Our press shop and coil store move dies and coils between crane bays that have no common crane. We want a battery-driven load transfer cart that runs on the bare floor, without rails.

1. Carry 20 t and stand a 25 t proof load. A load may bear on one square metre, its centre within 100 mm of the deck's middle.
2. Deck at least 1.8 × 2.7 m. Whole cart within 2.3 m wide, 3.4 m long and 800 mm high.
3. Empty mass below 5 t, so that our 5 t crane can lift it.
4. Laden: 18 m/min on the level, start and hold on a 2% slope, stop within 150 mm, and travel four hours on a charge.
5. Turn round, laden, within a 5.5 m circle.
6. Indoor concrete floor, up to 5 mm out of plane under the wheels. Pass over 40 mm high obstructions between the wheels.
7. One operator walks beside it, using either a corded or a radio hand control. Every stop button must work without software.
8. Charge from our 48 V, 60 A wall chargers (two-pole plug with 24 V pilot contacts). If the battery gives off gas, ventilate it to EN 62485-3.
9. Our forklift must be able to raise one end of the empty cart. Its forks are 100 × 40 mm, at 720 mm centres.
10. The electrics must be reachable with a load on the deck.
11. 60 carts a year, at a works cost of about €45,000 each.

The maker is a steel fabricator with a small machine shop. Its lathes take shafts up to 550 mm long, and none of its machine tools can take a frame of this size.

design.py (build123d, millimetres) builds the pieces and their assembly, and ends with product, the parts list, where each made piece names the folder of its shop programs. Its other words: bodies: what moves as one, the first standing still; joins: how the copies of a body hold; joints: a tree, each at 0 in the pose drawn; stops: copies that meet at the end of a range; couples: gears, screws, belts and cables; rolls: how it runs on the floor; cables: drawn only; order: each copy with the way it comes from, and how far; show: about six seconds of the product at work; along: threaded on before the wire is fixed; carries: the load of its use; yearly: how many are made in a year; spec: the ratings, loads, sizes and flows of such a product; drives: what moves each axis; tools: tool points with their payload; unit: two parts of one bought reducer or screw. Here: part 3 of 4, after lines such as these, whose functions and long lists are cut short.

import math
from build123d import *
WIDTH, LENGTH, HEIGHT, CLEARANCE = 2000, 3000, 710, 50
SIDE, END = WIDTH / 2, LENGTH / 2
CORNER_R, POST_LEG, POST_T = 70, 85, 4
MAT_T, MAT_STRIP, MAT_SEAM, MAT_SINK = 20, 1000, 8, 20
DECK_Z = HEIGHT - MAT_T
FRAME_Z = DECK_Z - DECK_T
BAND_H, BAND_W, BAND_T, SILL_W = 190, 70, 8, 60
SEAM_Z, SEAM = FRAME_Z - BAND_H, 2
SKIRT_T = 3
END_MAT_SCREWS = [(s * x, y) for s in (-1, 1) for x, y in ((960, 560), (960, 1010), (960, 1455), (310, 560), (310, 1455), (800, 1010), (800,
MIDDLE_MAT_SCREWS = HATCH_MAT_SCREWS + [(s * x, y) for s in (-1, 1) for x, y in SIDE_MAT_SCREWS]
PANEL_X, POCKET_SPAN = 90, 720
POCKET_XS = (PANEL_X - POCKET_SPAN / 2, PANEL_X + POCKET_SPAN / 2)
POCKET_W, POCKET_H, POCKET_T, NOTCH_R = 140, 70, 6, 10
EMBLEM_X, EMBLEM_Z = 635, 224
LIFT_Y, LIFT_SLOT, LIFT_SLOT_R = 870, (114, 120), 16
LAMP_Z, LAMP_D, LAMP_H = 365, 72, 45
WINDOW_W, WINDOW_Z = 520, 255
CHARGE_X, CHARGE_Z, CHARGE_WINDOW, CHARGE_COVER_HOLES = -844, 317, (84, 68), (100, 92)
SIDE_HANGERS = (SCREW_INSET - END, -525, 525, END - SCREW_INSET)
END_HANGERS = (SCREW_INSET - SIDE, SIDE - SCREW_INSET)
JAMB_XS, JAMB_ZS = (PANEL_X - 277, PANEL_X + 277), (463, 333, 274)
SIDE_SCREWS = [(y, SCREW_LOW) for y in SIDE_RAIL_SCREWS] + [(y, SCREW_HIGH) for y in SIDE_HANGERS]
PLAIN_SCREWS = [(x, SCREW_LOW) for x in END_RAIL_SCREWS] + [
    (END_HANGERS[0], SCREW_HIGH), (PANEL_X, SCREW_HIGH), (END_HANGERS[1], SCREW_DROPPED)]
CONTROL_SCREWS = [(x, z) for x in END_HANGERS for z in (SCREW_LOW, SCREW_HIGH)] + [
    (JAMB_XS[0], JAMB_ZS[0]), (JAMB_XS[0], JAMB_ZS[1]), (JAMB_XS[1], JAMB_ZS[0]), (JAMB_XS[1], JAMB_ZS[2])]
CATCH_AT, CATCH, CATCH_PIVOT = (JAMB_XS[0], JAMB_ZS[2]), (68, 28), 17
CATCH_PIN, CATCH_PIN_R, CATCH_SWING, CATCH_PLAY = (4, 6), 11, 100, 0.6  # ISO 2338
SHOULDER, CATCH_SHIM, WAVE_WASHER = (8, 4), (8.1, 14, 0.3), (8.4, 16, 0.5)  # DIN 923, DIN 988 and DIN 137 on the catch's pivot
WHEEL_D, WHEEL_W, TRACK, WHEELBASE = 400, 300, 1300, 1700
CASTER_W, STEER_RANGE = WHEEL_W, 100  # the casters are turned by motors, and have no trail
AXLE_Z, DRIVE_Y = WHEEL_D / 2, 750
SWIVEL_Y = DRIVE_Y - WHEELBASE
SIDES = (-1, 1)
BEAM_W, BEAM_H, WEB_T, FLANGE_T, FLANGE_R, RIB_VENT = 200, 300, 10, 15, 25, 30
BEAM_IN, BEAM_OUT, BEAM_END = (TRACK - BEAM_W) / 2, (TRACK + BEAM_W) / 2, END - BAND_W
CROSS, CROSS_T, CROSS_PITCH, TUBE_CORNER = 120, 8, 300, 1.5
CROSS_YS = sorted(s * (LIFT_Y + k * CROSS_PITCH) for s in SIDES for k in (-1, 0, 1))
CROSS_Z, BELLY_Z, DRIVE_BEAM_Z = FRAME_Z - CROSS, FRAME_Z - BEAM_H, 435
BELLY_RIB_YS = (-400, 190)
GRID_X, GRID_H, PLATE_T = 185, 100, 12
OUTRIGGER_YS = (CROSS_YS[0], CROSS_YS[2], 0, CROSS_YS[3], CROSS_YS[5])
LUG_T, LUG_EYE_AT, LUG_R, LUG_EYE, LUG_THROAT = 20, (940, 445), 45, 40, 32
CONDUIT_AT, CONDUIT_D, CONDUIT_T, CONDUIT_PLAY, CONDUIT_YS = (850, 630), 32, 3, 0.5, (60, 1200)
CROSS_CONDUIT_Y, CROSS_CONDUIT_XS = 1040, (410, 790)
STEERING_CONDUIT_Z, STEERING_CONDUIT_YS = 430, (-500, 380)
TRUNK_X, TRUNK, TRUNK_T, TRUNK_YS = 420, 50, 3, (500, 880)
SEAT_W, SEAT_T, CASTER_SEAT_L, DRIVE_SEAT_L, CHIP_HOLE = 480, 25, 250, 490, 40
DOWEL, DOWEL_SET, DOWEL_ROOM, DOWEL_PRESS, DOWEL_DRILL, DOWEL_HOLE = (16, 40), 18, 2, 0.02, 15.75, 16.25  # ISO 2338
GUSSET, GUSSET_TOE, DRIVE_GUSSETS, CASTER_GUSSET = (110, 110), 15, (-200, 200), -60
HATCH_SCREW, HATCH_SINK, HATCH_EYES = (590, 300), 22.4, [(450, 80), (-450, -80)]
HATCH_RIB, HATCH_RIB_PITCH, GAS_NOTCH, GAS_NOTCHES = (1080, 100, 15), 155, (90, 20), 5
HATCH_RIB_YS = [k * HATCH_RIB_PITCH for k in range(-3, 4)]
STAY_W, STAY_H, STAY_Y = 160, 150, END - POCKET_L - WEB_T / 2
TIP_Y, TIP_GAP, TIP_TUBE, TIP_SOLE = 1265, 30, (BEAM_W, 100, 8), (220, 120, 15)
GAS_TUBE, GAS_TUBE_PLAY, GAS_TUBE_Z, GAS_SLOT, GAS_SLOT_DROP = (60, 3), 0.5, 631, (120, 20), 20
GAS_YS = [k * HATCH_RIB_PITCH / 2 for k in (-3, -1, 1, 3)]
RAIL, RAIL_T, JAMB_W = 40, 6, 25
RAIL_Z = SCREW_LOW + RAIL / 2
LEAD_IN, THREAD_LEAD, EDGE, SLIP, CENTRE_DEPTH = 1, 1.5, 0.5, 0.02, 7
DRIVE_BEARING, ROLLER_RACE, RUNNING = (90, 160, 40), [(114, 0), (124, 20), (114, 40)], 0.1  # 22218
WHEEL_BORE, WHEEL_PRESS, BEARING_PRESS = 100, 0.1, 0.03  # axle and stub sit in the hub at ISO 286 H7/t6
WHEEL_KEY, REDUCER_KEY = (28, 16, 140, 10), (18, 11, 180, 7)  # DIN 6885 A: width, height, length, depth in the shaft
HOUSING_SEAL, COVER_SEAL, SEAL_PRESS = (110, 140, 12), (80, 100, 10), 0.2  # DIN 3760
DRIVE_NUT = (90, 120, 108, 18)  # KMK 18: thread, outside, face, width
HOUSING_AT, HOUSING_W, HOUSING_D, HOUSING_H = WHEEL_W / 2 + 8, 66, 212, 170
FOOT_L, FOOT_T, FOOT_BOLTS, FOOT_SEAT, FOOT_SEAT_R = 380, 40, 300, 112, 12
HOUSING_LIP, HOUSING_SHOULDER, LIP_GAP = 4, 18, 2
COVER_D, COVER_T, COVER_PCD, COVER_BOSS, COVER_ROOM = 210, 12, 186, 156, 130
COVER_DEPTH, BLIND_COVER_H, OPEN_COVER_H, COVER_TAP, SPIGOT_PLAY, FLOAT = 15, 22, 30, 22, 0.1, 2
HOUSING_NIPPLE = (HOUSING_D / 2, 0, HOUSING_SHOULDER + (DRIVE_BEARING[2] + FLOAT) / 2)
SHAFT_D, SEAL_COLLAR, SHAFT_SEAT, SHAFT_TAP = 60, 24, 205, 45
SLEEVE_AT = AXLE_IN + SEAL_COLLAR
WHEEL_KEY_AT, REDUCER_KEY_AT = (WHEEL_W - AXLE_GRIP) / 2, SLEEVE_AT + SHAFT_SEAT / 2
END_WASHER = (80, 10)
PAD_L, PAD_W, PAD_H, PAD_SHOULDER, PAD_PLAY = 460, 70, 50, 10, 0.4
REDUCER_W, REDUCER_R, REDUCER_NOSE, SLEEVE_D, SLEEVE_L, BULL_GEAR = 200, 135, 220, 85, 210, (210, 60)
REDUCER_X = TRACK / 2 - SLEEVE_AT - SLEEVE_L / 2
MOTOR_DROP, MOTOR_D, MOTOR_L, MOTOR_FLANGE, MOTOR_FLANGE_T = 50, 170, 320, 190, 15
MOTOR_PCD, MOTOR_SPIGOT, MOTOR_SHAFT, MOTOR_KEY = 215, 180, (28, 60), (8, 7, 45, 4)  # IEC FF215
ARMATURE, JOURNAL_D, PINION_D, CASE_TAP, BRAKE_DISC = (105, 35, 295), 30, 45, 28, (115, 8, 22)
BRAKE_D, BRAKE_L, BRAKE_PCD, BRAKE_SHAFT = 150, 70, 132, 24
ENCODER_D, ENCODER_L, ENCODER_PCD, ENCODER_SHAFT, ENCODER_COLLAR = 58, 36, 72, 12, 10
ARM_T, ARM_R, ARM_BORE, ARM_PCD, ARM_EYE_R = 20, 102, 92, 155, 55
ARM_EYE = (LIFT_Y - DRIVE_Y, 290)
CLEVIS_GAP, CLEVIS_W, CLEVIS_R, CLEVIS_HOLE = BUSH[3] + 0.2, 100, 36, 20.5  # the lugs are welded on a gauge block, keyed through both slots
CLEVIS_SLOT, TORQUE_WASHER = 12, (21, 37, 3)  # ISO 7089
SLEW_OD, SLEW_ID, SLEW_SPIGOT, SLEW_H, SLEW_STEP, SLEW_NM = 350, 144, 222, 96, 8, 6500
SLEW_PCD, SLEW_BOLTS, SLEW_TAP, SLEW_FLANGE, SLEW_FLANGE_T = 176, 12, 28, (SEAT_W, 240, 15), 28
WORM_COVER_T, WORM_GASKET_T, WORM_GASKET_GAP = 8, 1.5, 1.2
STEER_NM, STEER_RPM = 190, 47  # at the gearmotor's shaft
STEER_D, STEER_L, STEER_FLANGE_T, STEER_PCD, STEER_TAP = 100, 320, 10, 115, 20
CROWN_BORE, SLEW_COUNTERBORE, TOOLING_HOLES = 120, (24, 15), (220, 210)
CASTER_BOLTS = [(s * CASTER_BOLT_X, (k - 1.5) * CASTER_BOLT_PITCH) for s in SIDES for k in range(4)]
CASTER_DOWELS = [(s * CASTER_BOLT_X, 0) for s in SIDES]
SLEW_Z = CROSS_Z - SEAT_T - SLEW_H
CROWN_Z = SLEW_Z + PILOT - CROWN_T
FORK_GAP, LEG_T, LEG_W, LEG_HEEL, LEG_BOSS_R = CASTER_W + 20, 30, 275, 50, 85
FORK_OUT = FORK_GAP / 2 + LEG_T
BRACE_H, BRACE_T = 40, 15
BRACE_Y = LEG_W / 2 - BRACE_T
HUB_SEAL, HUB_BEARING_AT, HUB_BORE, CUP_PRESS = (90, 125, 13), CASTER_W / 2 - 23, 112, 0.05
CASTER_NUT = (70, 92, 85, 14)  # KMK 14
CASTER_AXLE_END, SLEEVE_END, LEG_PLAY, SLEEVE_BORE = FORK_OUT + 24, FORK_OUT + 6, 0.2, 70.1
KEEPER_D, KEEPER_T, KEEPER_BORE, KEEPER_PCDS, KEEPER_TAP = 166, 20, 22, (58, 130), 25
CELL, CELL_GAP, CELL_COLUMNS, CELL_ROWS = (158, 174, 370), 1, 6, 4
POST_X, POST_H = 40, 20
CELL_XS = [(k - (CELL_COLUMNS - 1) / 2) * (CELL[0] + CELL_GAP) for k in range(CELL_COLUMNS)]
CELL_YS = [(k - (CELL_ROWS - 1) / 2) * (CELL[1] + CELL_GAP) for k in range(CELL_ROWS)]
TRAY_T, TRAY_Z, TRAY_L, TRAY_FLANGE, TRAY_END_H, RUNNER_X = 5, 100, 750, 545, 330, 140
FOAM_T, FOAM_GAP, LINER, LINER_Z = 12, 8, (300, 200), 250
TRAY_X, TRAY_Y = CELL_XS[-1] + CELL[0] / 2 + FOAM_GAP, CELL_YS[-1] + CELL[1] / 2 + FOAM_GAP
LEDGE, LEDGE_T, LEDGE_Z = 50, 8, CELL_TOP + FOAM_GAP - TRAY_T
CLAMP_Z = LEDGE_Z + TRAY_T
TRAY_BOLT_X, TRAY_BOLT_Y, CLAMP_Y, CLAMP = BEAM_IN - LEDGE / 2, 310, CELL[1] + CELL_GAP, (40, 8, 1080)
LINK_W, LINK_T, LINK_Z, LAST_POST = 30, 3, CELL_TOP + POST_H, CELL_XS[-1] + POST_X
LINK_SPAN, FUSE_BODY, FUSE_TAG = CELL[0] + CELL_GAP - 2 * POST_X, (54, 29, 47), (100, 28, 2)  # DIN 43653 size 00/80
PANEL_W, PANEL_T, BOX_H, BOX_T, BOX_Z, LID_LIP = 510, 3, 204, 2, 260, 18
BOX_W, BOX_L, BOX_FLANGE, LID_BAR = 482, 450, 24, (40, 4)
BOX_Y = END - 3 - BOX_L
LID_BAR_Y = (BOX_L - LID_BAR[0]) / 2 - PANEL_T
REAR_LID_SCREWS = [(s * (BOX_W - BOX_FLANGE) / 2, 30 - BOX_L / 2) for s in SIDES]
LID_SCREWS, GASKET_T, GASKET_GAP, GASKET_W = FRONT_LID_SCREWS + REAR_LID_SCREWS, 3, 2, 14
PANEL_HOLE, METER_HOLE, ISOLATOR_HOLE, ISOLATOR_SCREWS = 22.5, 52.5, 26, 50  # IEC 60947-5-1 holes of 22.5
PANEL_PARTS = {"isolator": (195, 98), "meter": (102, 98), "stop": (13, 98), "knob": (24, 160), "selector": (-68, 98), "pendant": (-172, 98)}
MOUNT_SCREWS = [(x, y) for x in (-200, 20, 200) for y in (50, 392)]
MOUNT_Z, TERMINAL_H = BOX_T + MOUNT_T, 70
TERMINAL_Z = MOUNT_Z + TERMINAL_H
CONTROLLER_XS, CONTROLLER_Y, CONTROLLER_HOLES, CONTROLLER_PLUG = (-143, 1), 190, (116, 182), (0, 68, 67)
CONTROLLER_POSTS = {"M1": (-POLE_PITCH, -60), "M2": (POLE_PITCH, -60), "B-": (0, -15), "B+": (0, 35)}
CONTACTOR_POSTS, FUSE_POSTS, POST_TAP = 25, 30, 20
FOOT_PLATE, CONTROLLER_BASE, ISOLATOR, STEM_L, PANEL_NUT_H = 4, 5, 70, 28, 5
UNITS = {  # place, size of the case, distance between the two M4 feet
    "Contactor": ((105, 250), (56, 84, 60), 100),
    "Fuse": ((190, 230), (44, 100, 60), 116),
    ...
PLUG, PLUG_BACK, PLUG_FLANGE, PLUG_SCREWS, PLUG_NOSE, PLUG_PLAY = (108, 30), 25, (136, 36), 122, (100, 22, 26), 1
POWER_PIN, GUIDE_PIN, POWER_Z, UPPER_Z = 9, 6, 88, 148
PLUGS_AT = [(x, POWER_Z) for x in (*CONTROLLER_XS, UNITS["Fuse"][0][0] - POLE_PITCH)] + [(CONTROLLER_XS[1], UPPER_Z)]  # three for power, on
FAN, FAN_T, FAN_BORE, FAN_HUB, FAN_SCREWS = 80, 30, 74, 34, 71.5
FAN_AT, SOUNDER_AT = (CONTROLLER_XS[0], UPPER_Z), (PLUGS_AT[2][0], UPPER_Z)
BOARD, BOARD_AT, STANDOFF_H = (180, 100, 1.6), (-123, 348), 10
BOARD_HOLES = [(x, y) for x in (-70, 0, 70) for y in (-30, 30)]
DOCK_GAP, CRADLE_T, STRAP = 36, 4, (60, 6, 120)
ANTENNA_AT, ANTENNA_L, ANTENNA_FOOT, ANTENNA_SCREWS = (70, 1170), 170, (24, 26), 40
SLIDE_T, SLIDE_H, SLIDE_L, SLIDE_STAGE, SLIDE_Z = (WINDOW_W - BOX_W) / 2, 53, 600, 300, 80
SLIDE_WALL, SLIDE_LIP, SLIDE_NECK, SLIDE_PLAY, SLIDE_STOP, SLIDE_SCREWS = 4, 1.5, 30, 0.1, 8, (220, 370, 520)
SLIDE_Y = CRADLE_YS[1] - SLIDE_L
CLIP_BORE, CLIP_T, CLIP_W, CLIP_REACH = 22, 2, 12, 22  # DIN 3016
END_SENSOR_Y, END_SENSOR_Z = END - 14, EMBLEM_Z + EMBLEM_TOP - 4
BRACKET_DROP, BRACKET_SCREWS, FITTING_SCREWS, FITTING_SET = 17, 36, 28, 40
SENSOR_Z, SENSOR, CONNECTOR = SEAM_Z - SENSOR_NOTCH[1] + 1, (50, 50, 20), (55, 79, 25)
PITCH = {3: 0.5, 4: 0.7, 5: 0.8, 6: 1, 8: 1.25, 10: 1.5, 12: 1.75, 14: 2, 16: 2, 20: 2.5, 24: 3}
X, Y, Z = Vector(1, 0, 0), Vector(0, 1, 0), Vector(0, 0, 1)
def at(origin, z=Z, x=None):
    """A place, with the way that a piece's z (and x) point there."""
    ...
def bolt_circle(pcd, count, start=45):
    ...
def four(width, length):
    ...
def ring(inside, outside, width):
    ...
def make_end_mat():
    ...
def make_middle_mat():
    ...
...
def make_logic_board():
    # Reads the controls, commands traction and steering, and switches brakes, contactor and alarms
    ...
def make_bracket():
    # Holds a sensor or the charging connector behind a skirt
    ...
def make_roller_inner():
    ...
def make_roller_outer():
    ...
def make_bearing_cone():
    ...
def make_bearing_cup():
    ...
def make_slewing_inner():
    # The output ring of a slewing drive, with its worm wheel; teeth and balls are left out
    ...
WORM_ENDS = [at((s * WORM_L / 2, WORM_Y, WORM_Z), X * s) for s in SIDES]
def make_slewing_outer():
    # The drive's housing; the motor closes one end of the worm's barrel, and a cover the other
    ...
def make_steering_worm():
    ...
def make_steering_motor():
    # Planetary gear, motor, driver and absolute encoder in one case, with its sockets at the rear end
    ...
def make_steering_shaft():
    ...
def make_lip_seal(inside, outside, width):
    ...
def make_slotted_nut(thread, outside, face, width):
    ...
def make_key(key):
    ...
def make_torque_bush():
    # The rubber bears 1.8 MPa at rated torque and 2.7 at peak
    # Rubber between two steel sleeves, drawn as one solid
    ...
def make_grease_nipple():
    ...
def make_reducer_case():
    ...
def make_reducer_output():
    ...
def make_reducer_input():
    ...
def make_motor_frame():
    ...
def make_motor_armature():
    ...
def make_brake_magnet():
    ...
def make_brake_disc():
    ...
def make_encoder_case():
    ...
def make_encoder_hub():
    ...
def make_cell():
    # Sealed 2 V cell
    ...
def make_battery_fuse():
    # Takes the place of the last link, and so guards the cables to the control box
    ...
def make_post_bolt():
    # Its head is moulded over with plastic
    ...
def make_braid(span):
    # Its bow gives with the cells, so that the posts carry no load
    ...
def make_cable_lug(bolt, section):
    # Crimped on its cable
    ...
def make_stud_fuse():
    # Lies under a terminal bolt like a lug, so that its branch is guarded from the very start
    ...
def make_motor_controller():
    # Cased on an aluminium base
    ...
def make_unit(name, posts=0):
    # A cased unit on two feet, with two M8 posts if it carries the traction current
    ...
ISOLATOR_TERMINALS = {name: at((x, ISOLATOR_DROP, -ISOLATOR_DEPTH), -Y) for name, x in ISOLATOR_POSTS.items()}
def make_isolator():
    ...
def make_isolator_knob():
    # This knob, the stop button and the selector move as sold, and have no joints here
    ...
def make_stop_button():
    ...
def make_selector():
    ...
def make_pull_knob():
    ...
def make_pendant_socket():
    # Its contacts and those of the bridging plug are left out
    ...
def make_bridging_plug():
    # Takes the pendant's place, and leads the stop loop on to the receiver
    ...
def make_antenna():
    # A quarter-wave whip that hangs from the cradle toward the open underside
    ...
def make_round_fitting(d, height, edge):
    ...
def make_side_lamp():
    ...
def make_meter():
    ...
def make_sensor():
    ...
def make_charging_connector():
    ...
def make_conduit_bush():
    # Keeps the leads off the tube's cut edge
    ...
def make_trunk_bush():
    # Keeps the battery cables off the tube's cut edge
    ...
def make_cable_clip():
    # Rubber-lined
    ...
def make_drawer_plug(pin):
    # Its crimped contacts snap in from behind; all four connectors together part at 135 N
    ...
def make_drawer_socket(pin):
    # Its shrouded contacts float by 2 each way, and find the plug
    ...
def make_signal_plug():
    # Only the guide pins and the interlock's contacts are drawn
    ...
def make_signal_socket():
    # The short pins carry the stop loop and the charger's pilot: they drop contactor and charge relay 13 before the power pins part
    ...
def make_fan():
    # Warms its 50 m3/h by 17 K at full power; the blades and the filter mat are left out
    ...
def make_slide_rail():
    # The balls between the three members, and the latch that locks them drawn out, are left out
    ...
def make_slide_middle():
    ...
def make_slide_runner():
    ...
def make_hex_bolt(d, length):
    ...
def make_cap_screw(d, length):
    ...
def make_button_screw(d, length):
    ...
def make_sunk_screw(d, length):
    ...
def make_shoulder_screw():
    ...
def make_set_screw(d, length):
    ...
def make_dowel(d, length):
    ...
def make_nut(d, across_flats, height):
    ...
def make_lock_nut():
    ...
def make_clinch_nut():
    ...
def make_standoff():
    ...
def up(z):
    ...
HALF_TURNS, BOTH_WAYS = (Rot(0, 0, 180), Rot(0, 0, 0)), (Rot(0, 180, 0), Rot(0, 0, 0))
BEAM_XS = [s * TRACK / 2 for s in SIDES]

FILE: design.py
SKIRT_X, SKIRT_Y, BAND_Z, POST_Z = SIDE - POST_T, END - POST_T, SEAM_Z + BAND_H / 2, (FRAME_Z + CLEARANCE) / 2
CORNERS = [at((-SIDE, -END, POST_Z), X, -Y), at((-SIDE, END, POST_Z), -Y, -X), at((SIDE, -END, POST_Z), Y, X), at((SIDE, END, POST_Z), -X, Y)]
GRID_BAYS = (0, 1, 3, 4)
GUSSETS = [(s, e, DRIVE_Y + y, DRIVE_BEAM_Z) for s in SIDES for e in SIDES for y in DRIVE_GUSSETS] + [
    (s, e, SWIVEL_Y + CASTER_GUSSET, CROSS_Z) for s in SIDES for e in SIDES]
HANGERS = [at((s * (SKIRT_X - RAIL_T / 2), y, RAIL_Z), Z, Y) for s in SIDES for y in SIDE_HANGERS] + [
    Pos(x, s * (SKIRT_Y - RAIL_T / 2), RAIL_Z) for s, xs in zip(SIDES, ((*END_HANGERS, PANEL_X), END_HANGERS)) for x in xs]
SKIRT_SCREWS = [[at((s * (SKIRT_X + SKIRT_T), y, z), X * s) for y, z in SIDE_SCREWS] for s in SIDES] + [
    [at((x, s * (SKIRT_Y + SKIRT_T), z), Y * s) for x, z in screws] for s, screws in zip(SIDES, (PLAIN_SCREWS, CONTROL_SCREWS))]
MAT_SCREWS = [(x, s * y) for s in SIDES for x, y in END_MAT_SCREWS] + MIDDLE_MAT_SCREWS
TRUNK_ENDS = [at((TRUNK_X, y, CROSS_Z - TRUNK / 2), Y * -e) for e, y in zip(SIDES, TRUNK_YS)]
CROSS_CONDUIT_Z, STEERING_CONDUIT_X = DRIVE_BEAM_Z - CONDUIT_D / 2, BEAM_IN - LEDGE_T - CONDUIT_D / 2
CONDUITS = [at((s * CONDUIT_AT[0], e * CONDUIT_YS[0], CONDUIT_AT[1] - CONDUIT_PLAY / 2), Y * e) for s in SIDES for e in SIDES]
CROSS_CONDUITS = [at((s * CROSS_CONDUIT_XS[0], CROSS_CONDUIT_Y, CROSS_CONDUIT_Z), X * s) for s in SIDES]
STEERING_CONDUIT = at((STEERING_CONDUIT_X, STEERING_CONDUIT_YS[0], STEERING_CONDUIT_Z), Y)
CONDUIT_ENDS = [(f"{name}-{k}", mouth) for name, places, (start, end) in (
    ("Conduit", CONDUITS, CONDUIT_YS), ("Cross conduit", CROSS_CONDUITS, CROSS_CONDUIT_XS), ("Steering conduit", [STEERING_CONDUIT], STEERING_CONDUIT_YS))
    for k, place in enumerate(places, 1) for mouth in (place, place * up(end - start) * BOTH_WAYS[0])]
CATCH_PLACE = at((CATCH_AT[0], SKIRT_Y + SKIRT_T, CATCH_AT[1]), Y)

DRIVES = [at((s * TRACK / 2, DRIVE_Y, AXLE_Z), X * -s, Y * -s) for s in SIDES]
HOUSINGS = [drive * way * up(HOUSING_AT) for drive in DRIVES for way in BOTH_WAYS]
ROLLER_BEARINGS = [housing * up(HOUSING_SHOULDER + k % 2 * FLOAT) for k, housing in enumerate(HOUSINGS)]
COVERS = [housing * up(HOUSING_W) for housing in HOUSINGS]
FOOT_PLACES = [housing * at((e * FOOT_BOLTS / 2, HOUSING_H - FOOT_T, HOUSING_W / 2), -Y) for housing in HOUSINGS for e in SIDES]
SOLES = [housing * at((0, HOUSING_H, HOUSING_W / 2), Y) for housing in HOUSINGS]
MOTORS = [at((s * REDUCER_X, DRIVE_Y + REDUCER_NOSE, AXLE_Z - MOTOR_DROP), Y, X * -s) for s in SIDES]
BRAKES = [motor * up(MOTOR_L) for motor in MOTORS]
ENCODERS = [brake * up(BRAKE_L) for brake in BRAKES]
ARM_X = REDUCER_X - (REDUCER_W + ARM_T) / 2
EYES = [at((s * ARM_X, LIFT_Y, AXLE_Z + ARM_EYE[1]), X * -s, Y * -s) for s in SIDES]
CLEVIS_FACES = [eye * at((0, 0, e * (CLEVIS_GAP / 2 + PLATE_T)), Z * e) for eye in EYES for e in SIDES]

SWIVELS = [Pos(x, SWIVEL_Y, 0) for x in BEAM_XS]
SLEWS = [swivel * up(SLEW_Z) for swivel in SWIVELS]
STEERING_MOTORS = [slew * end for slew, end in zip(SLEWS, WORM_ENDS[::-1])]
BLIND_ENDS = [slew * end for slew, end in zip(SLEWS, WORM_ENDS)]
HUBS = [at((x, SWIVEL_Y, AXLE_Z), X) for x in BEAM_XS]
HUB_ENDS = [hub * way for hub in HUBS for way in BOTH_WAYS[::-1]]

# The cells are in series: the links snake along each row, and both ends come out on the +x side
CELLS = [Pos(x, y, TRAY_Z + TRAY_T) * HALF_TURNS[row % 2] for row, y in enumerate(CELL_YS) for x in CELL_XS]
*LINKS, FUSE_LINK = [Pos(x + POST_X, y, LINK_Z) for y in CELL_YS for x in CELL_XS[:-1]]
CELL_POSTS = [Pos(x + s * POST_X, y, LINK_Z) for y in CELL_YS for x in CELL_XS for s in SIDES]
FUSED_POSTS, LINKED_POSTS = CELL_POSTS[-3:-1], CELL_POSTS[:-3] + CELL_POSTS[-1:]
BATTERY_LUGS = [at((LAST_POST, y, LINK_Z), Z, Y) for y in (CELL_YS[0], CELL_YS[-1])]
LINERS = [at((s * TRAY_X, e * CLAMP_Y, LINER_Z), X * -s) for s in SIDES for e in SIDES] + [
    at(((a + b) / 2, s * TRAY_Y, LINER_Z), Y * -s) for s in SIDES for a, b in zip(CELL_XS[0::2], CELL_XS[1::2])]

BOX = Pos(PANEL_X, BOX_Y, BOX_Z)
BOX_MIDDLE = BOX * Pos(0, BOX_L / 2, 0)
LID_Z = BOX_H + GASKET_GAP + BOX_T
PLUGS = [BOX * at((x, 0, z), -Y) for x, z in PLUGS_AT]
DOCK_SOCKETS = [BOX * at((x, -DOCK_GAP, z), Y) for x, z in PLUGS_AT]
SLIDES = [at((PANEL_X + s * BOX_W / 2, SLIDE_Y, BOX_Z + SLIDE_Z), Y, X * s) for s in SIDES]
CRADLE_PLACE = Pos(PANEL_X, CRADLE_Y, WINDOW_Z - CRADLE_T)
CLIPS = [BOX * at((x, -DOCK_GAP - CRADLE_T, z), -Y, Z) for x, z in DOCK_CLIP_TAPS] + [CRADLE_PLACE * at((x, y, 0), -Z, -X) for x, y in FLOOR_CLIP_TAPS]
ANTENNA = at((*ANTENNA_AT, WINDOW_Z - CRADLE_T), -Z, -X)
FRONT = {name: BOX * at((x, BOX_L, z), Y) for name, (x, z) in PANEL_PARTS.items()}
FAN_PLACE, SOUNDER = [BOX * at((x, 0, z), -Y) for x, z in (FAN_AT, SOUNDER_AT)]
LAMPS = [at((s * (SKIRT_X + SKIRT_T), 0, LAMP_Z), X * s) for s in SIDES]
PANEL_NUTS = [place * up(-PANEL_T - PANEL_NUT_H) for place in (*(FRONT[name] for name in ("stop", "selector", "pendant")), SOUNDER)] + [
    lamp * up(-SKIRT_T - PANEL_NUT_H) for lamp in LAMPS]
CONTROLLERS = [BOX * Pos(x, CONTROLLER_Y, MOUNT_Z) for x in CONTROLLER_XS]
UNIT = {name: BOX * Pos(*place, MOUNT_Z) for name, (place, _, _) in UNITS.items()}
POST = {f"{name}{k}": controller * Pos(*place, TERMINAL_H) for k, controller in zip("LR", CONTROLLERS) for name, place in CONTROLLER_POSTS.items()}
POST |= {"fuse in": UNIT["Fuse"] * Pos(0, -FUSE_POSTS, TERMINAL_H), "fuse out": UNIT["Fuse"] * Pos(0, FUSE_POSTS, TERMINAL_H),
         "contactor in": UNIT["Contactor"] * Pos(0, CONTACTOR_POSTS, TERMINAL_H), "contactor out": UNIT["Contactor"] * Pos(0, -CONTACTOR_POSTS, TERMINAL_H)}
POST |= {f"isolator {name}": FRONT["isolator"] * terminal for name, terminal in ISOLATOR_TERMINALS.items()}
ISOLATOR_LINKS = [at(POST[a].position, Z, POST[b].position - POST[a].position) for a, b in (("fuse out", "isolator in"), ("isolator out", "contactor in"))]
STACKED, LUG_TURNS = ("B-L", "B-R", "fuse out", "contactor in", "contactor out"), {"contactor in": 180, "fuse out": -120}
LUG = {name: post * up(LINK_T * (name in STACKED)) * Rot(0, 0, LUG_TURNS.get(name, -90)) for name, post in POST.items()}
LUG_POSTS = {50: ("fuse in", "B-R"), 25: ("M1L", "M2L", "M1R", "M2R"), 16: ("B-L",)}
BOARD_PLACE = BOX * Pos(*BOARD_AT, MOUNT_Z + STANDOFF_H)
FITTINGS = [at((s * SKIRT_X, 0, SENSOR_Z), Z, X * -s) for s in SIDES] + [at((CHARGE_X, SKIRT_Y, CHARGE_Z), Z, -Y)]
SENSOR_ARMS = [at((s * EMBLEM_X, e * END_SENSOR_Y, END_SENSOR_Z), Z, Y * -e) for e in SIDES for s in SIDES]
SENSORS = FITTINGS[:2] + [arm * Rot(180, 0, 0) for arm in SENSOR_ARMS]


def key_place(key, shaft_d, z):
    return at((0, shaft_d / 2 - key[3], z), Y, Z)


def placed(piece, places):
    return [place * piece for place in places]


if __name__ == "__main__":
    assembly = Compound(children=[
        *placed(make_beam_web(), [at((x + e * (BEAM_W - WEB_T) / 2 - WEB_T / 2, 0, 0), X) for x in BEAM_XS for e in SIDES]),  # Beam web
        *placed(make_top_flange(), [turn * Pos(TRACK / 2, 0, FRAME_Z - FLANGE_T) for turn in HALF_TURNS]),  # Top flange
        *placed(make_bottom_flange(), [at((x, 0, 0), Z, Y) for x in BEAM_XS]),  # Bottom flange
        *placed(make_belly_rib(), [at((x, y + WEB_T / 2, (BELLY_Z + FRAME_Z) / 2), -Y) for x in BEAM_XS for y in BELLY_RIB_YS]),  # Belly rib
        *placed(make_drive_rib(), [at((x, DRIVE_Y + WEB_T / 2, (DRIVE_BEAM_Z + FRAME_Z) / 2), -Y) for x in BEAM_XS]),  # Drive rib
        *placed(make_caster_rib(), [at((x, SWIVEL_Y + WEB_T / 2, (CROSS_Z + FRAME_Z) / 2), -Y) for x in BEAM_XS]),  # Caster rib
        *placed(make_cross_beam(), [at((-BEAM_IN, y, CROSS_Z + CROSS / 2), X) for y in CROSS_YS]),  # Cross beam
        *placed(make_grid_strip(), [at((s * GRID_X - PLATE_T / 2, CROSS_YS[k] + CROSS_PITCH / 2, FRAME_Z - GRID_H / 2), X) for k in GRID_BAYS for s in SIDES]),  # Grid strip
        *placed(make_outrigger(), [at((0, y + s * PLATE_T / 2, 0), Y * -s, X * s) for s in SIDES for y in OUTRIGGER_YS]),  # Outrigger
        *placed(make_lifting_lug(), [at((0, e * LIFT_Y + s * LUG_T / 2, 0), Y * -s, X * s) for s in SIDES for e in SIDES]),  # Lifting lug
        *placed(make_caster_seat(), [swivel * up(CROSS_Z - SEAT_T) for swivel in SWIVELS]),  # Caster seat
        *placed(make_drive_seat(), [Pos(x, DRIVE_Y, DRIVE_BEAM_Z - SEAT_T) for x in BEAM_XS]),  # Drive seat
        *placed(make_gusset(), [at(((s * TRACK + e * BEAM_W) / 2, y + e * PLATE_T / 2, z), Y * -e, X * e) for s, e, y, z in GUSSETS]),  # Gusset
        *placed(make_housing_pad(), [sole * at((0, 0, -PAD_SHOULDER), -Z) for sole in SOLES]),  # Housing pad
        *placed(make_torque_lug(), [at(eye.position, X) * up(z) for eye in EYES for z in (-CLEVIS_GAP / 2 - PLATE_T, CLEVIS_GAP / 2)]),  # Torque lug
        *placed(make_battery_ledge(), [at((s * BEAM_IN, 0, LEDGE_Z), Y * -s, X * -s) for s in SIDES]),  # Battery ledge
        TRUNK_ENDS[0] * make_trunk(),  # Trunk-1
        *placed(make_trunk_bush(), TRUNK_ENDS),  # Trunk bush
        *placed(make_conduit(), CONDUITS),  # Conduit
        *placed(make_cross_conduit(), CROSS_CONDUITS),  # Cross conduit
        STEERING_CONDUIT * make_steering_conduit(),  # Steering conduit-1
        *placed(make_gas_tube(), [at((x - BEAM_W / 2, y, GAS_TUBE_Z - GAS_TUBE_PLAY / 2), X) for x in BEAM_XS for y in GAS_YS]),  # Gas tube
        *placed(make_conduit_bush(), [mouth for _, mouth in CONDUIT_ENDS]),  # Conduit bush
        *placed(make_side_band(), [at((s * SIDE, 0, BAND_Z), X * -s, Y * -s) for s in SIDES]),  # Side band
        *placed(make_end_band(), [at((0, s * END, BAND_Z), Y * -s) for s in SIDES]),  # End band
        *placed(make_side_sill(), [at((s * (SIDE - BAND_T - SILL_W / 2), POST_LEG - END, SEAM_Z + BAND_T / 2), Y) for s in SIDES]),  # Side sill
        *placed(make_end_sill(), [at((POST_LEG - SIDE, s * (END - BAND_T - SILL_W / 2), SEAM_Z + BAND_T / 2), X) for s in SIDES]),  # End sill
        *placed(make_sensor_arm(), SENSOR_ARMS),  # Sensor arm
        *placed(make_corner_post(), CORNERS),  # Corner post
        *placed(make_end_deck(), [turn * up(FRAME_Z) for turn in HALF_TURNS]),  # End deck
        *placed(make_side_deck(), [turn * up(FRAME_Z) for turn in HALF_TURNS]),  # Side deck
        *placed(make_fork_pocket(), [at((x, s * END, SEAM_Z - POCKET_H / 2), Y * -s) for s in SIDES for x in POCKET_XS]),  # Fork pocket
        *placed(make_pocket_stay(), [at((x, s * STAY_Y + WEB_T / 2, CROSS_Z - STAY_H / 2), -Y) for s in SIDES for x in POCKET_XS]),  # Pocket stay
        *placed(make_plain_foot(), [Pos(x, -TIP_Y, TIP_GAP + TIP_SOLE[2]) for x in BEAM_XS]),  # Plain foot
        *placed(make_control_foot(), [Pos(x, TIP_Y, TIP_GAP + TIP_SOLE[2]) for x in BEAM_XS]),  # Control foot
        *placed(make_foot_sole(), [Pos(x, e * TIP_Y, TIP_GAP) for x in BEAM_XS for e in SIDES]),  # Foot sole
        CRADLE_PLACE * make_cradle(),  # Cradle-1
        *placed(make_cradle_strap(), [at((PANEL_X + s * ((WINDOW_W + STRAP[1]) / 2 + CRADLE_T), CROSS_YS[-1], CROSS_Z - STRAP[2]), Z, Y) for s in SIDES]),  # Cradle strap
        BOX * at((0, -DOCK_GAP, 0), -Y) * make_dock_plate(),  # Dock plate-1
        *placed(make_side_rail(), [at((s * SKIRT_X, 0, RAIL_Z), Y * s, -Z) for s in SIDES]),  # Side rail
        *placed(make_end_rail(), [at((0, s * SKIRT_Y, RAIL_Z), X * -s, -Z) for s in SIDES]),  # End rail
        *placed(make_hanger(), HANGERS),  # Hanger
        *placed(make_jamb(), [Pos(x, SKIRT_Y - RAIL_T / 2, RAIL_Z) for x in JAMB_XS]),  # Jamb

        *placed(make_drive_core(), DRIVES),  # Drive core
        *placed(make_tyre(WHEEL_W), DRIVES),  # Tyre
        *placed(make_drive_axle(), DRIVES),  # Drive axle
        *placed(make_axle_stub(), DRIVES),  # Axle stub
        *placed(make_key(WHEEL_KEY), [drive * key_place(WHEEL_KEY, WHEEL_BORE, WHEEL_KEY_AT) for drive in DRIVES]),  # Wheel key
        *placed(make_key(REDUCER_KEY), [drive * key_place(REDUCER_KEY, SHAFT_D, REDUCER_KEY_AT) for drive in DRIVES]),  # Reducer key
        *placed(make_bearing_housing(), HOUSINGS),  # Bearing housing
        *placed(make_dowel(*DOWEL), [face * up(-DOWEL_SET) for face in SOLES + [slew * Pos(x, y, SLEW_H) for slew in SLEWS for x, y in CASTER_DOWELS]]),  # Dowel
        *placed(make_lip_seal(*HOUSING_SEAL), [housing * up(HOUSING_LIP) for housing in HOUSINGS]),  # Housing seal
        *placed(make_roller_inner(), ROLLER_BEARINGS),  # Roller bearing inner
        *placed(make_roller_outer(), ROLLER_BEARINGS),  # Roller bearing outer
        *placed(make_slotted_nut(*DRIVE_NUT), [bearing * up(DRIVE_BEARING[2]) for bearing in ROLLER_BEARINGS]),  # Drive locknut
        *placed(make_blind_cover(), COVERS[0::2]),  # Blind cover
        *placed(make_open_cover(), COVERS[1::2]),  # Open cover
        *placed(make_lip_seal(*COVER_SEAL), [cover * up(COVER_DEPTH + LEAD_IN + COVER_SEAL[2]) * BOTH_WAYS[0] for cover in COVERS[1::2]]),  # Cover seal
        *placed(make_cap_screw(10, 30), [cover * Pos(x, y, COVER_T) for cover in COVERS for x, y in bolt_circle(COVER_PCD, 4)]),  # Cover screw
        *placed(ring(25, 44, 4), FOOT_PLACES),  # Housing washer
        *placed(make_hex_bolt(24, 80), [foot * up(4) for foot in FOOT_PLACES]),  # Housing bolt
        *placed(make_reducer_case(), [Pos(s * REDUCER_X, DRIVE_Y, AXLE_Z) for s in SIDES]),  # Reducer case
        *placed(make_reducer_output(), [drive * up(SLEEVE_AT + SLEEVE_L / 2) for drive in DRIVES]),  # Reducer output
        *placed(make_reducer_input(), MOTORS),  # Reducer input
        *placed(make_end_washer(), [drive * up(SLEEVE_AT + SLEEVE_L) for drive in DRIVES]),  # End washer
        *placed(make_hex_bolt(20, 50), [drive * up(SLEEVE_AT + SLEEVE_L + END_WASHER[1]) for drive in DRIVES]),  # End bolt
        *placed(make_motor_frame(), MOTORS),  # Motor frame
        *placed(make_motor_armature(), MOTORS),  # Motor armature
        *placed(make_cap_screw(12, 35), [motor * Pos(x, y, MOTOR_FLANGE_T) for motor in MOTORS for x, y in bolt_circle(MOTOR_PCD, 4)]),  # Motor screw
        *placed(make_brake_magnet(), BRAKES),  # Brake magnet
        *placed(make_brake_disc(), BRAKES),  # Brake disc
        *placed(make_cap_screw(6, 80), [brake * Pos(x, y, BRAKE_L) for brake in BRAKES for x, y in bolt_circle(BRAKE_PCD, 3, 60)]),  # Brake screw
        *placed(make_encoder_case(), ENCODERS),  # Encoder case
        *placed(make_encoder_hub(), ENCODERS),  # Encoder hub
        *placed(make_set_screw(4, 6), [encoder * at((ENCODER_SHAFT, 0, ENCODER_L + ENCODER_COLLAR / 2), X) for encoder in ENCODERS]),  # Set screw
        *placed(make_cap_screw(4, 10), [encoder * Pos(x, y, FOOT_PLATE) for encoder in ENCODERS for x, y in bolt_circle(ENCODER_PCD, 2, 90)]),  # Encoder screw
        *placed(make_torque_arm(), [at((s * ARM_X - ARM_T / 2, DRIVE_Y, AXLE_Z), X) for s in SIDES]),  # Torque arm
        *placed(make_hex_bolt(16, 40), [at((s * (ARM_X - ARM_T / 2), DRIVE_Y + y, AXLE_Z + z), X * -s) for s in SIDES for y, z in bolt_circle(ARM_PCD, 4)]),  # Arm bolt
        *placed(make_torque_bush(), EYES),  # Torque bush
        *placed(ring(*TORQUE_WASHER), CLEVIS_FACES),  # Torque washer
        *placed(make_hex_bolt(20, 150), [face * up(TORQUE_WASHER[2]) for face in CLEVIS_FACES[1::2]]),  # Torque bolt
        *placed(make_lock_nut(), [face * up(TORQUE_WASHER[2]) for face in CLEVIS_FACES[0::2]]),  # Torque nut

        *placed(make_cap_screw(20, 50), [slew * at((x, y, SLEW_H - SLEW_FLANGE_T), -Z) for slew in SLEWS for x, y in CASTER_BOLTS]),  # Caster bolt
        *placed(make_slewing_outer(), SLEWS),  # Slewing ring outer
        *placed(make_slewing_inner(), SLEWS),  # Slewing ring inner
        *placed(make_steering_worm(), STEERING_MOTORS),  # Steering worm
        *placed(make_steering_motor(), STEERING_MOTORS),  # Steering motor
        *placed(make_steering_shaft(), STEERING_MOTORS),  # Steering shaft
        *placed(make_cap_screw(8, 25), [motor * Pos(x, y, STEER_FLANGE_T) for motor in STEERING_MOTORS for x, y in bolt_circle(STEER_PCD, 4)]),  # Steering screw
        *placed(make_worm_gasket(), [end * up((WORM_GASKET_GAP - WORM_GASKET_T) / 2) for end in BLIND_ENDS]),  # Worm gasket
        *placed(make_worm_cover(), [end * up(WORM_GASKET_GAP) for end in BLIND_ENDS]),  # Worm cover
        *placed(make_cap_screw(8, 25), [end * Pos(x, y, WORM_GASKET_GAP + WORM_COVER_T) for end in BLIND_ENDS for x, y in bolt_circle(STEER_PCD, 4)]),  # Worm cover screw
        *placed(make_cap_screw(14, 35), [swivel * at((x, y, CROWN_Z + SLEW_COUNTERBORE[1]), -Z) for swivel in SWIVELS for x, y in bolt_circle(SLEW_PCD, SLEW_BOLTS)]),  # Inner ring screw
        *placed(make_fork_crown(), [swivel * up(CROWN_Z) for swivel in SWIVELS]),  # Fork crown
        *placed(make_fork_leg(), [hub * up(z) for hub in HUBS for z in (-FORK_OUT, FORK_GAP / 2)]),  # Fork leg
        *placed(make_fork_brace(), [swivel * at((0, e * BRACE_Y, CROWN_Z - BRACE_H / 2), Y * e) for swivel in SWIVELS for e in SIDES]),  # Fork brace
        *placed(make_caster_core(), HUBS),  # Caster core
        *placed(make_tyre(CASTER_W), HUBS),  # Caster tyre
        *placed(make_bearing_cone(), [end * up(-HUB_BEARING_AT) for end in HUB_ENDS]),  # Bearing cone
        *placed(make_bearing_cup(), [end * up(-HUB_BEARING_AT) for end in HUB_ENDS]),  # Bearing cup
        *placed(make_lip_seal(HUB_SEAL[0] - LEG_PLAY, *HUB_SEAL[1:]), [end * up(-CASTER_W / 2 + LEAD_IN) for end in HUB_ENDS]),  # Hub seal
        *placed(make_caster_axle(), HUBS),  # Caster axle
        *placed(make_axle_sleeve(), [hub * up(HUB_BEARING_AT) for hub in HUBS]),  # Axle sleeve
        *placed(make_slotted_nut(*CASTER_NUT), [hub * up(SLEEVE_END) for hub in HUBS]),  # Caster locknut
        *placed(make_keeper(), [hub * up(-FORK_OUT - KEEPER_T) for hub in HUBS]),  # Keeper
        *placed(make_hex_bolt(12, 40), [hub * at((x, y, -FORK_OUT - KEEPER_T), -Z) for hub in HUBS for x, y in AXLE_BOLTS + LEG_BOLTS]),  # Keeper bolt
        *placed(make_grease_nipple(), [hub * at((0, 0, -FORK_OUT), -Z) for hub in HUBS] + [housing * at(HOUSING_NIPPLE, X) for housing in HOUSINGS]),  # Grease nipple

        Location() * make_battery_tray(),  # Battery tray-1
        *placed(make_tray_end(), [at((0, s * TRAY_Y, TRAY_Z + TRAY_T), Y * s, X * -s) for s in SIDES]),  # Tray end
        *placed(make_tray_runner(), [at((s * RUNNER_X, 0, TRAY_Z), Y * s, X * s) for s in SIDES]),  # Tray runner
        *placed(make_tray_liner(), LINERS),  # Tray liner
        *placed(make_cell(), CELLS),  # Cell

        *placed(make_clamp_pad(), [Pos(0, s * CLAMP_Y, CLAMP_Z - FOAM_T) for s in SIDES]),  # Clamp pad
        *placed(make_cell_clamp(), [at((-CLAMP[2] / 2, s * CLAMP_Y, CLAMP_Z + CLAMP[1] / 2), X) for s in SIDES]),  # Cell clamp
        *placed(make_hex_bolt(10, 16), [Pos(x, y, CLAMP_Z) for x, y in four(2 * TRAY_BOLT_X, 2 * TRAY_BOLT_Y)]),  # Tray bolt
        *placed(make_hex_bolt(10, 25), [Pos(x, y, CLAMP_Z + CLAMP[1]) for x, y in four(2 * TRAY_BOLT_X, 2 * CLAMP_Y)]),  # Clamp bolt
        *placed(make_braid(LINK_SPAN), LINKS),  # Cell link
        FUSE_LINK * Pos(LINK_SPAN / 2, 0, 0) * make_battery_fuse(),  # Battery fuse-1
        *placed(make_hex_bolt(10, 20), [post * up(FUSE_TAG[2]) for post in FUSED_POSTS]),  # Fuse bolt
        *placed(make_braid(CELL[1] + CELL_GAP), [at((SIDES[row % 2] * LAST_POST, y, LINK_Z), Z, Y) for row, y in enumerate(CELL_YS[:-1])]),  # Row link
        *placed(make_cable_lug(10, 50), BATTERY_LUGS),  # Battery lug
        *placed(make_post_bolt(), [post * up(LINK_T) for post in LINKED_POSTS]),  # Post bolt

        BOX_MIDDLE * make_box_body(),  # Box body-1
        BOX * up(BOX_T) * make_mounting_plate(),  # Mounting plate-1
        BOX * at((0, BOX_L, 0), -Y) * make_control_panel(),  # Control panel-1
        BOX * at((0, PANEL_T, 0), -Y) * make_box_back(),  # Box back-1
        BOX_MIDDLE * at((BOX_FLANGE - BOX_W / 2, LID_BAR_Y, BOX_H - LID_BAR[1] / 2), X) * make_lid_bar(),  # Lid bar-1
        BOX_MIDDLE * up(BOX_H - (GASKET_T - GASKET_GAP) / 2) * make_lid_gasket(),  # Lid gasket-1
        BOX_MIDDLE * at((0, 0, LID_Z), -Z, Y) * make_box_lid(),  # Box lid-1
        *placed(make_clinch_nut(), [BOX_MIDDLE * at((x, y, BOX_H - BOX_T), -Z) for x, y in REAR_LID_SCREWS]),  # Clinch nut
        *placed(make_button_screw(4, 8), [fitting * at((-SKIRT_T, s * BRACKET_SCREWS / 2, -BRACKET_DROP), -X) for fitting in FITTINGS for s in SIDES]),  # Small screw
        *placed(make_button_screw(4, 8), [FRONT["isolator"] * Pos(0, s * ISOLATOR_SCREWS / 2, 0) for s in SIDES]),  # Small screw
        *placed(make_button_screw(4, 10), [BOX * Pos(x, y, MOUNT_Z + FOOT_PLATE) for x, y in UNIT_FEET]),  # Unit screw
        *placed(make_button_screw(4, 10), [BOX * at((x, y, 0), -Z) for x, y in MOUNT_SCREWS]),  # Plate screw
        *placed(make_button_screw(4, 10), [BOX_MIDDLE * Pos(x, y, LID_Z) for x, y in LID_SCREWS]),  # Lid screw
        *placed(make_slide_rail(), SLIDES),  # Slide rail
        *placed(make_slide_middle(), SLIDES),  # Slide middle
        *placed(make_slide_runner(), SLIDES),  # Slide runner
        *placed(make_button_screw(6, 8), [slide * at((x, 0, z), X * e) for x, e in ((-BOX_T, -1), (SLIDE_T + CRADLE_T, 1)) for slide in SLIDES for z in SLIDE_SCREWS]),  # Slide screw
        *placed(make_motor_controller(), CONTROLLERS),  # Motor controller
        *placed(make_cap_screw(6, 12), [BOX * Pos(x, y, MOUNT_Z + CONTROLLER_BASE) for x, y in CONTROLLER_FEET]),  # Controller screw
        UNIT["Contactor"] * make_unit("Contactor", CONTACTOR_POSTS),  # Contactor-1
        UNIT["Fuse"] * make_unit("Fuse", FUSE_POSTS),  # Fuse-1
        UNIT["Converter"] * make_unit("Converter"),  # Converter-1
        UNIT["Safety relay"] * make_unit("Safety relay"),  # Safety relay-1
        UNIT["Receiver"] * make_unit("Receiver"),  # Receiver-1
        UNIT["Charge relay"] * make_unit("Charge relay"),  # Charge relay-1
        UNIT["Battery guard"] * make_unit("Battery guard"),  # Battery guard-1
        BOX * Pos(0, CONTROLLER_Y + CONTROLLER_POSTS["B+"][1], TERMINAL_Z) * make_plus_bar(),  # Plus bar-1
        BOX * Pos(0, CONTROLLER_Y + CONTROLLER_POSTS["B-"][1], TERMINAL_Z) * make_minus_bar(),  # Minus bar-1
        *placed(make_isolator_link(), ISOLATOR_LINKS),  # Isolator link
        *placed(make_cable_lug(8, 50), [LUG[post] for post in LUG_POSTS[50]]),  # Cable lug
        *placed(make_cable_lug(8, 25), [LUG[post] for post in LUG_POSTS[25]]),  # Motor lug
        *placed(make_cable_lug(8, 16), [LUG[post] for post in LUG_POSTS[16]]),  # Return lug
        LUG["fuse out"] * make_stud_fuse(),  # Charge fuse-1
        LUG["contactor in"] * make_stud_fuse(),  # Control fuse-1
        LUG["contactor out"] * make_stud_fuse(),  # Steering fuse-1
        *placed(make_hex_bolt(8, 16), [post * up(LINK_T * (1 + (name in STACKED))) for name, post in POST.items()]),  # Terminal bolt
        *placed(make_standoff(), [BOX * Pos(x, y, MOUNT_Z) for x, y in BOARD_FEET]),  # Standoff
        BOARD_PLACE * make_logic_board(),  # Logic board-1
        *placed(make_cap_screw(3, 6), [BOARD_PLACE * Pos(x, y, BOARD[2]) for x, y in BOARD_HOLES]),  # Board screw
        FRONT["isolator"] * make_isolator(),  # Isolator-1
        FRONT["isolator"] * make_isolator_knob(),  # Isolator knob-1
        FRONT["meter"] * make_meter(),  # Battery meter-1
        FRONT["meter"] * up(-PANEL_T - PANEL_NUT_H) * ring(52, 62, PANEL_NUT_H),  # Meter ring-1
        FRONT["stop"] * make_stop_button(),  # Stop button-1
        FRONT["knob"] * make_pull_knob(),  # Pull knob-1
        FRONT["knob"] * at((0, 0, -PANEL_T), -Z) * make_hex_bolt(10, 20),  # Knob bolt-1
        FRONT["selector"] * make_selector(),  # Selector-1
        FRONT["pendant"] * make_pendant_socket(),  # Pendant socket-1
        FRONT["pendant"] * make_bridging_plug(),  # Bridging plug-1
        SOUNDER * make_round_fitting(52, 22, 4),  # Sounder-1
        *placed(make_nut(22, 27, PANEL_NUT_H), PANEL_NUTS),  # Panel nut
        FAN_PLACE * make_fan(),  # Fan-1
        *placed(make_cap_screw(4, 35), [FAN_PLACE * Pos(x, y, FAN_T) for x, y in four(FAN_SCREWS, FAN_SCREWS)]),  # Fan screw
        *placed(make_drawer_plug(POWER_PIN), PLUGS[:3]),  # Power plug
        PLUGS[3] * make_signal_plug(),  # Signal plug-1
        *placed(make_drawer_socket(POWER_PIN), DOCK_SOCKETS[:3]),  # Power socket
        DOCK_SOCKETS[3] * make_signal_socket(),  # Signal socket-1
        *placed(make_button_screw(4, 10), [half * Pos(s * PLUG_SCREWS / 2, 0, FOOT_PLATE) for half in PLUGS + DOCK_SOCKETS for s in SIDES]),  # Flange screw
        *placed(make_cable_clip(), CLIPS),  # Cable clip
        *placed(make_button_screw(4, 6), [clip * up(CLIP_T) for clip in CLIPS]),  # Clip screw
        ANTENNA * make_antenna(),  # Antenna-1
        *placed(make_button_screw(4, 8), [ANTENNA * Pos(0, s * ANTENNA_SCREWS / 2, FOOT_PLATE) for s in SIDES]),  # Antenna screw

        *placed(make_side_skirt(), [at((s * SKIRT_X, 0, 0), X * s, Y * s) for s in SIDES]),  # Side skirt
        at((0, -SKIRT_Y, 0), -Y) * make_plain_skirt(),  # Plain skirt-1
        at((0, SKIRT_Y + SKIRT_T, 0), -Y) * make_control_skirt(),  # Control skirt-1
        CATCH_PLACE * ring(*CATCH_SHIM),  # Catch shim-1
        CATCH_PLACE * up(CATCH_SHIM[2]) * make_catch(),  # Catch-1
        CATCH_PLACE * Pos(-CATCH_PIN_R, 0, CATCH_SHIM[2] + SKIRT_T - CATCH_PIN[1]) * make_dowel(*CATCH_PIN),  # Catch pin-1
        CATCH_PLACE * up(CATCH_SHIM[2] + SKIRT_T) * ring(*WAVE_WASHER),  # Wave washer-1
        CATCH_PLACE * make_shoulder_screw(),  # Catch screw-1
        *placed(make_button_screw(6, 10), sum(SKIRT_SCREWS, [])),  # Skirt screw
        *placed(make_side_lamp(), LAMPS),  # Side lamp
        *placed(make_bracket(), [fitting * Rot(180, 0, 0) for fitting in FITTINGS]),  # Bracket
        *placed(make_sensor(), SENSORS),  # Sensor
        *placed(make_cap_screw(4, 25), [fitting * Pos(FITTING_SET, s * FITTING_SCREWS / 2, SENSOR[2]) for fitting in SENSORS for s in SIDES]),  # Sensor screw
        FITTINGS[2] * make_charging_connector(),  # Charging connector-1
        *placed(make_cap_screw(4, 30), [FITTINGS[2] * Pos(FITTING_SET, s * FITTING_SCREWS / 2, CONNECTOR[2]) for s in SIDES]),  # Connector screw

        up(FRAME_Z) * make_hatch(),  # Hatch-1
        *placed(make_hatch_rib(), [at((0, y + HATCH_RIB[2] / 2, FRAME_Z - HATCH_RIB[1] / 2), -Y) for y in HATCH_RIB_YS]),  # Hatch rib
        *placed(make_sunk_screw(10, 25), [Pos(x, y, DECK_Z) for x, y in four(2 * HATCH_SCREW[0], 2 * HATCH_SCREW[1])]),  # Hatch screw
        *placed(make_end_mat(), [turn * up(DECK_Z) for turn in HALF_TURNS]),  # End mat
        up(DECK_Z) * make_middle_mat(),  # Middle mat-1
        *placed(make_sunk_screw(8, 30), [Pos(x, y, HEIGHT - (MAT_SINK - 2.24 * 8) / 2) for x, y in MAT_SCREWS]),  # Mat screw
    ])


# ======== Parts list

def made(material, finish, *names):
    return {name: {"folder": name.lower().replace(" ", "_"), "material": material, "finish": finish} for name in names}


def bought(name, finish, grams, *threads, **more):
    return {"bought": name, "finish": finish, "grams": grams, **({"threads": list(threads)} if threads else {}), **more}


def thread(d, start, end, place=(0, 0), pitch=None, male=False):
    return {"male": male, "d": d, "pitch": pitch or PITCH[d], "from": [*place, start], "to": [*place, end]}


def thread_at(place, d, depth):
    return {"male": False, "d": d, "pitch": PITCH[d], "from": list(place.position), "to": list((place * up(-depth)).position)}


YELLOW, GREY, OXIDE, BLUE = "#f5c400 paint", "#c4c6c4 paint", "#6e3a30 paint", "#3d566e paint"
S235, S355, C45, CRMO = "mild steel S235", "steel S355", "steel C45", "alloy steel 42CrMo4"
REDUCER = "helical-bevel gearbox reducer 94:1, 2700 Nm, hollow shaft 60, oil filled"
MOTOR = "DC traction motor 48 V 3500 W, 1500 rpm, flange FF215, keyed shaft"
BRAKE = "spring-applied disc brake 24 V 40 W, 23 Nm, with hand release"  # 2160 Nm at the wheel, 2540 with the gears' drag; a 2% slope asks 470
ENCODER = "hollow-shaft encoder 24 V 1 W, 64 pulses"
ROLLER, TAPER = "spherical roller bearing 22218 C3 W33", "tapered roller bearing 32214"
SLEW = f"sealed slewing drive: ball bearing 224 with self-locking worm reducer 62:1, {SLEW_NM} Nm, 330 kN axial, 33 kNm tilting"
STEERING = f"servo gearmotor 48 V 1000 W, 3000 rpm, planetary 64:1, {STEER_NM} Nm, with driver, absolute encoder and RS-485"
SLIDE = "three-member ball-bearing drawer slide 53x19x600, travel 600, with end stops and lock-out, 100 kg a pair"
BARREL = thread(22, 0, -14, pitch=1, male=True)

PIECES = {
    **made(S235, YELLOW, "Beam web", "Top flange", "Bottom flange", "Belly rib", "Drive rib", "Caster rib", "Cross beam", "Grid strip",
           "Outrigger", "Lifting lug", "Caster seat", "Drive seat", "Gusset", "Housing pad", "Torque lug", "Battery ledge", "Trunk",
           "Conduit", "Cross conduit", "Steering conduit", "Side band", "End band", "Side sill", "End sill", "Sensor arm",
           "Corner post", "End deck", "Side deck", "Fork pocket", "Pocket stay", "Cradle",
           "Cradle strap", "Dock plate", "Side rail", "End rail", "Hanger", "Jamb", "Side skirt", "Plain skirt", "Control skirt",
           "Hatch", "Hatch rib", "Gas tube", "Plain foot", "Control foot", "Foot sole"),
    **made(S235, OXIDE, "Torque arm"),
    **made(S355, OXIDE, "Fork crown", "Fork leg", "Fork brace"),
    **made(S235, "black paint", "Battery tray", "Tray end", "Tray runner", "Cell clamp", "Bracket"),
    **made(S235, "zinc steel", "Keeper", "End washer", "Worm cover"),
    **made("rubber NBR", "black rubber", "Worm gasket"),
    **made(S235, "#2f8fdc paint", "Catch"),
    **made(S235, GREY, "Lid bar"),
    **made("aluminium 6061-T6", "aluminium", "Mounting plate"),
    **made("steel DC01", GREY, "Box body", "Control panel", "Box back", "Box lid"),
    **made("cast steel", OXIDE, "Drive core", "Caster core"),
    **made("ductile iron", OXIDE, "Bearing housing"),
    **made(CRMO, "steel", "Drive axle", "Axle stub", "Caster axle"),
    **made(C45, "blackened steel", "Axle sleeve", "Blind cover", "Open cover"),
    **made("copper", "tin", "Plus bar", "Minus bar", "Isolator link"),
    **made("rubber NBR", "#66676b rubber", "End mat", "Middle mat"),
    **made("foam", "black rubber", "Lid gasket", "Tray liner", "Clamp pad"),
    **made("FR4", "green", "Logic board"),
    **{name: bought("press-on tyre 400/300-320, polyurethane 95 Shore A on a steel band, 9.6 t", "#a39a52 plastic", 37000) for name in ("Tyre", "Caster tyre")},
    "Reducer case": bought(REDUCER, BLUE, 68000,
                           *[{"male": False, "d": 12, "pitch": PITCH[12], "from": [x, REDUCER_NOSE, z - MOTOR_DROP], "to": [x, REDUCER_NOSE - CASE_TAP, z - MOTOR_DROP]}
                             for x, z in bolt_circle(MOTOR_PCD, 4)],
                           *[{"male": False, "d": 16, "pitch": PITCH[16], "from": [s * REDUCER_W / 2, y, z], "to": [s * (REDUCER_W / 2 - CASE_TAP), y, z]}
                             for s in SIDES for y, z in bolt_circle(ARM_PCD, 4)], material="cast iron"),
    "Reducer output": bought(REDUCER, "steel", 17000),
    "Reducer input": bought(REDUCER, "steel", 1100),
    "Motor frame": bought(MOTOR, "black paint", 30000, *[thread(6, MOTOR_L, MOTOR_L - 14, p) for p in bolt_circle(BRAKE_PCD, 3, 60)], material="steel"),
    "Motor armature": bought(MOTOR, "steel", 15000),
    "Brake magnet": bought(BRAKE, "zinc steel", 5200, *[thread(4, BRAKE_L, BRAKE_L - 10, p) for p in bolt_circle(ENCODER_PCD, 2, 90)]),
    "Brake disc": bought(BRAKE, "steel", 600),
    "Encoder case": bought(ENCODER, "aluminium", 250),
    "Encoder hub": bought(ENCODER, "steel", 60, {"male": False, "d": 4, "pitch": PITCH[4], "from": [ENCODER_SHAFT, 0, ENCODER_L + ENCODER_COLLAR / 2],
                                                 "to": [ENCODER_SHAFT / 2, 0, ENCODER_L + ENCODER_COLLAR / 2]}),
    "Roller bearing inner": bought(ROLLER, "steel", 1300),
    "Roller bearing outer": bought(ROLLER, "steel", 2100),
    "Bearing cone": bought(TAPER, "steel", 1100),
    "Bearing cup": bought(TAPER, "steel", 550),
    "Slewing ring inner": bought(SLEW, "steel", 23000, *[thread(14, 0, SLEW_TAP, p) for p in bolt_circle(SLEW_PCD, SLEW_BOLTS)]),
    "Slewing ring outer": bought(SLEW, BLUE, 37000, *[thread_at(end * Pos(*p), 8, STEER_TAP) for end in WORM_ENDS for p in bolt_circle(STEER_PCD, 4)],
                                 material="ductile iron"),
    "Steering worm": bought(SLEW, "steel", 4500),
    "Steering motor": bought(STEERING, "black paint", 9500),
    "Steering shaft": bought(STEERING, "steel", 1200),
    "Housing seal": bought("shaft seal DIN 3760 110x140x12", "black rubber", 110, material="rubber NBR"),
    "Cover seal": bought("shaft seal DIN 3760 80x100x10", "black rubber", 50, material="rubber NBR"),
    "Hub seal": bought("shaft seal DIN 3760 90x125x13", "black rubber", 110, material="rubber NBR"),
    "Drive locknut": bought("slotted locknut KMK 18, M90x2, with locking insert", "steel", 560, thread(DRIVE_NUT[0], 0, DRIVE_NUT[3], pitch=2)),
    "Caster locknut": bought("slotted locknut KMK 14, M70x2, with locking insert", "steel", 240, thread(CASTER_NUT[0], 0, CASTER_NUT[3], pitch=2)),
    "Wheel key": bought("parallel key DIN 6885 A 28x16x140", "steel", 470),
    "Reducer key": bought("parallel key DIN 6885 A 18x11x180", "steel", 270),
    "Torque bush": bought("bonded torque arm bush 20x70x80/90, steel sleeves, 12 kN radial", "blackened steel", 1200),
    "Catch screw": bought("shoulder screw DIN 923 M6x4, with locking patch", "zinc steel", 7, thread(6, 0, -9, male=True)),
    "Catch shim": bought("shim washer DIN 988 8x14x0.3", "steel", 0.2),
    "Grease nipple": bought("grease nipple DIN 71412 A M10x1", "zinc steel", 8, thread(10, 0, -6, pitch=1, male=True)),
    "Cell": bought("sealed lead-acid traction cell 2 V 440 Ah", "#3f8a46 plastic", 26000,
                   *[thread(10, CELL[2] + POST_H, CELL[2] + POST_H - POST_TAP, (s * POST_X, 0)) for s in SIDES]),
    "Battery fuse": bought("bolt-on fuse 315 A 80 V DC, DIN 43653 size 00/80", "white plastic", 200),
    "Post bolt": bought("battery pole bolt M10x20, insulated head, with locking patch", "black plastic", 28, thread(10, 0, -POST_TAP, male=True), material="steel"),
    "Cell link": bought("flexible cell connector, sleeved copper braid 70 mm2, centres 79", "black plastic", 80, material="copper"),
    "Row link": bought("flexible cell connector, sleeved copper braid 70 mm2, centres 175", "black plastic", 140, material="copper"),
    "Battery lug": bought("tubular cable lug DIN 46235, 50 mm2, M10", "tin", 35, material="copper"),
    "Cable lug": bought("tubular cable lug DIN 46235, 50 mm2, M8", "tin", 35, material="copper"),
    "Motor lug": bought("tubular cable lug DIN 46235, 25 mm2, M8", "tin", 18, material="copper"),
    "Return lug": bought("tubular cable lug DIN 46235, 16 mm2, M8", "tin", 13, material="copper"),
    **{name: bought(f"fuse {amps} A 80 V DC in a holder for an M8 stud", "black plastic", 45)
       for name, amps in (("Charge fuse", 80), ("Steering fuse", 63), ("Control fuse", 10))},
    "Motor controller": bought("four-quadrant DC motor controller 48 V 200 A, with enable input and precharge from its key input", "black plastic", 2200,
                               *[thread(8, TERMINAL_H, TERMINAL_H - POST_TAP, p) for p in CONTROLLER_POSTS.values()], material="aluminium"),
    "Contactor": bought("DC contactor 48 V 300 A, coil 24 V, with mirror contact", "black plastic", 750,
                        *[thread(8, TERMINAL_H, TERMINAL_H - POST_TAP, (0, s * CONTACTOR_POSTS)) for s in SIDES]),
    "Fuse": bought("fuse 250 A 80 V in covered holder", "black plastic", 300,
                   *[thread(8, TERMINAL_H, TERMINAL_H - POST_TAP, (0, s * FUSE_POSTS)) for s in SIDES]),
    "Converter": bought("DC-DC converter 48 V to 24 V 10 A, fused input", "aluminium", 350),
    "Safety relay": bought("two-channel safety relay 24 V 6 A, monitored manual reset, contactor monitoring", "yellow plastic", 200),
    "Receiver": bought("radio receiver 433 MHz 24 V, with a 24 V serial output, a start contact and two stop contacts that also open on loss of signal",
                       "dark grey plastic", 150),
    "Charge relay": bought("DC relay 48 V 100 A, coil 24 V 4 W with varistor, cage terminals", "black plastic", 300),
    "Battery guard": bought("low-voltage disconnect 48 V 10 A, opens at 1.75 V a cell after 30 s, draws 2 mA", "dark grey plastic", 90),
    "Isolator": bought("battery isolator switch 48 V 250 A", "black plastic", 500, thread(8, 18, 30, male=True),
                       *[thread(4, -PANEL_T, -12, (0, s * ISOLATOR_SCREWS / 2)) for s in SIDES],
                       *[thread_at(terminal, 8, POST_TAP) for terminal in ISOLATOR_TERMINALS.values()]),
    "Isolator knob": bought("mushroom knob 54, M8 insert", "#d81e28 plastic", 40, thread(8, 18, 34)),
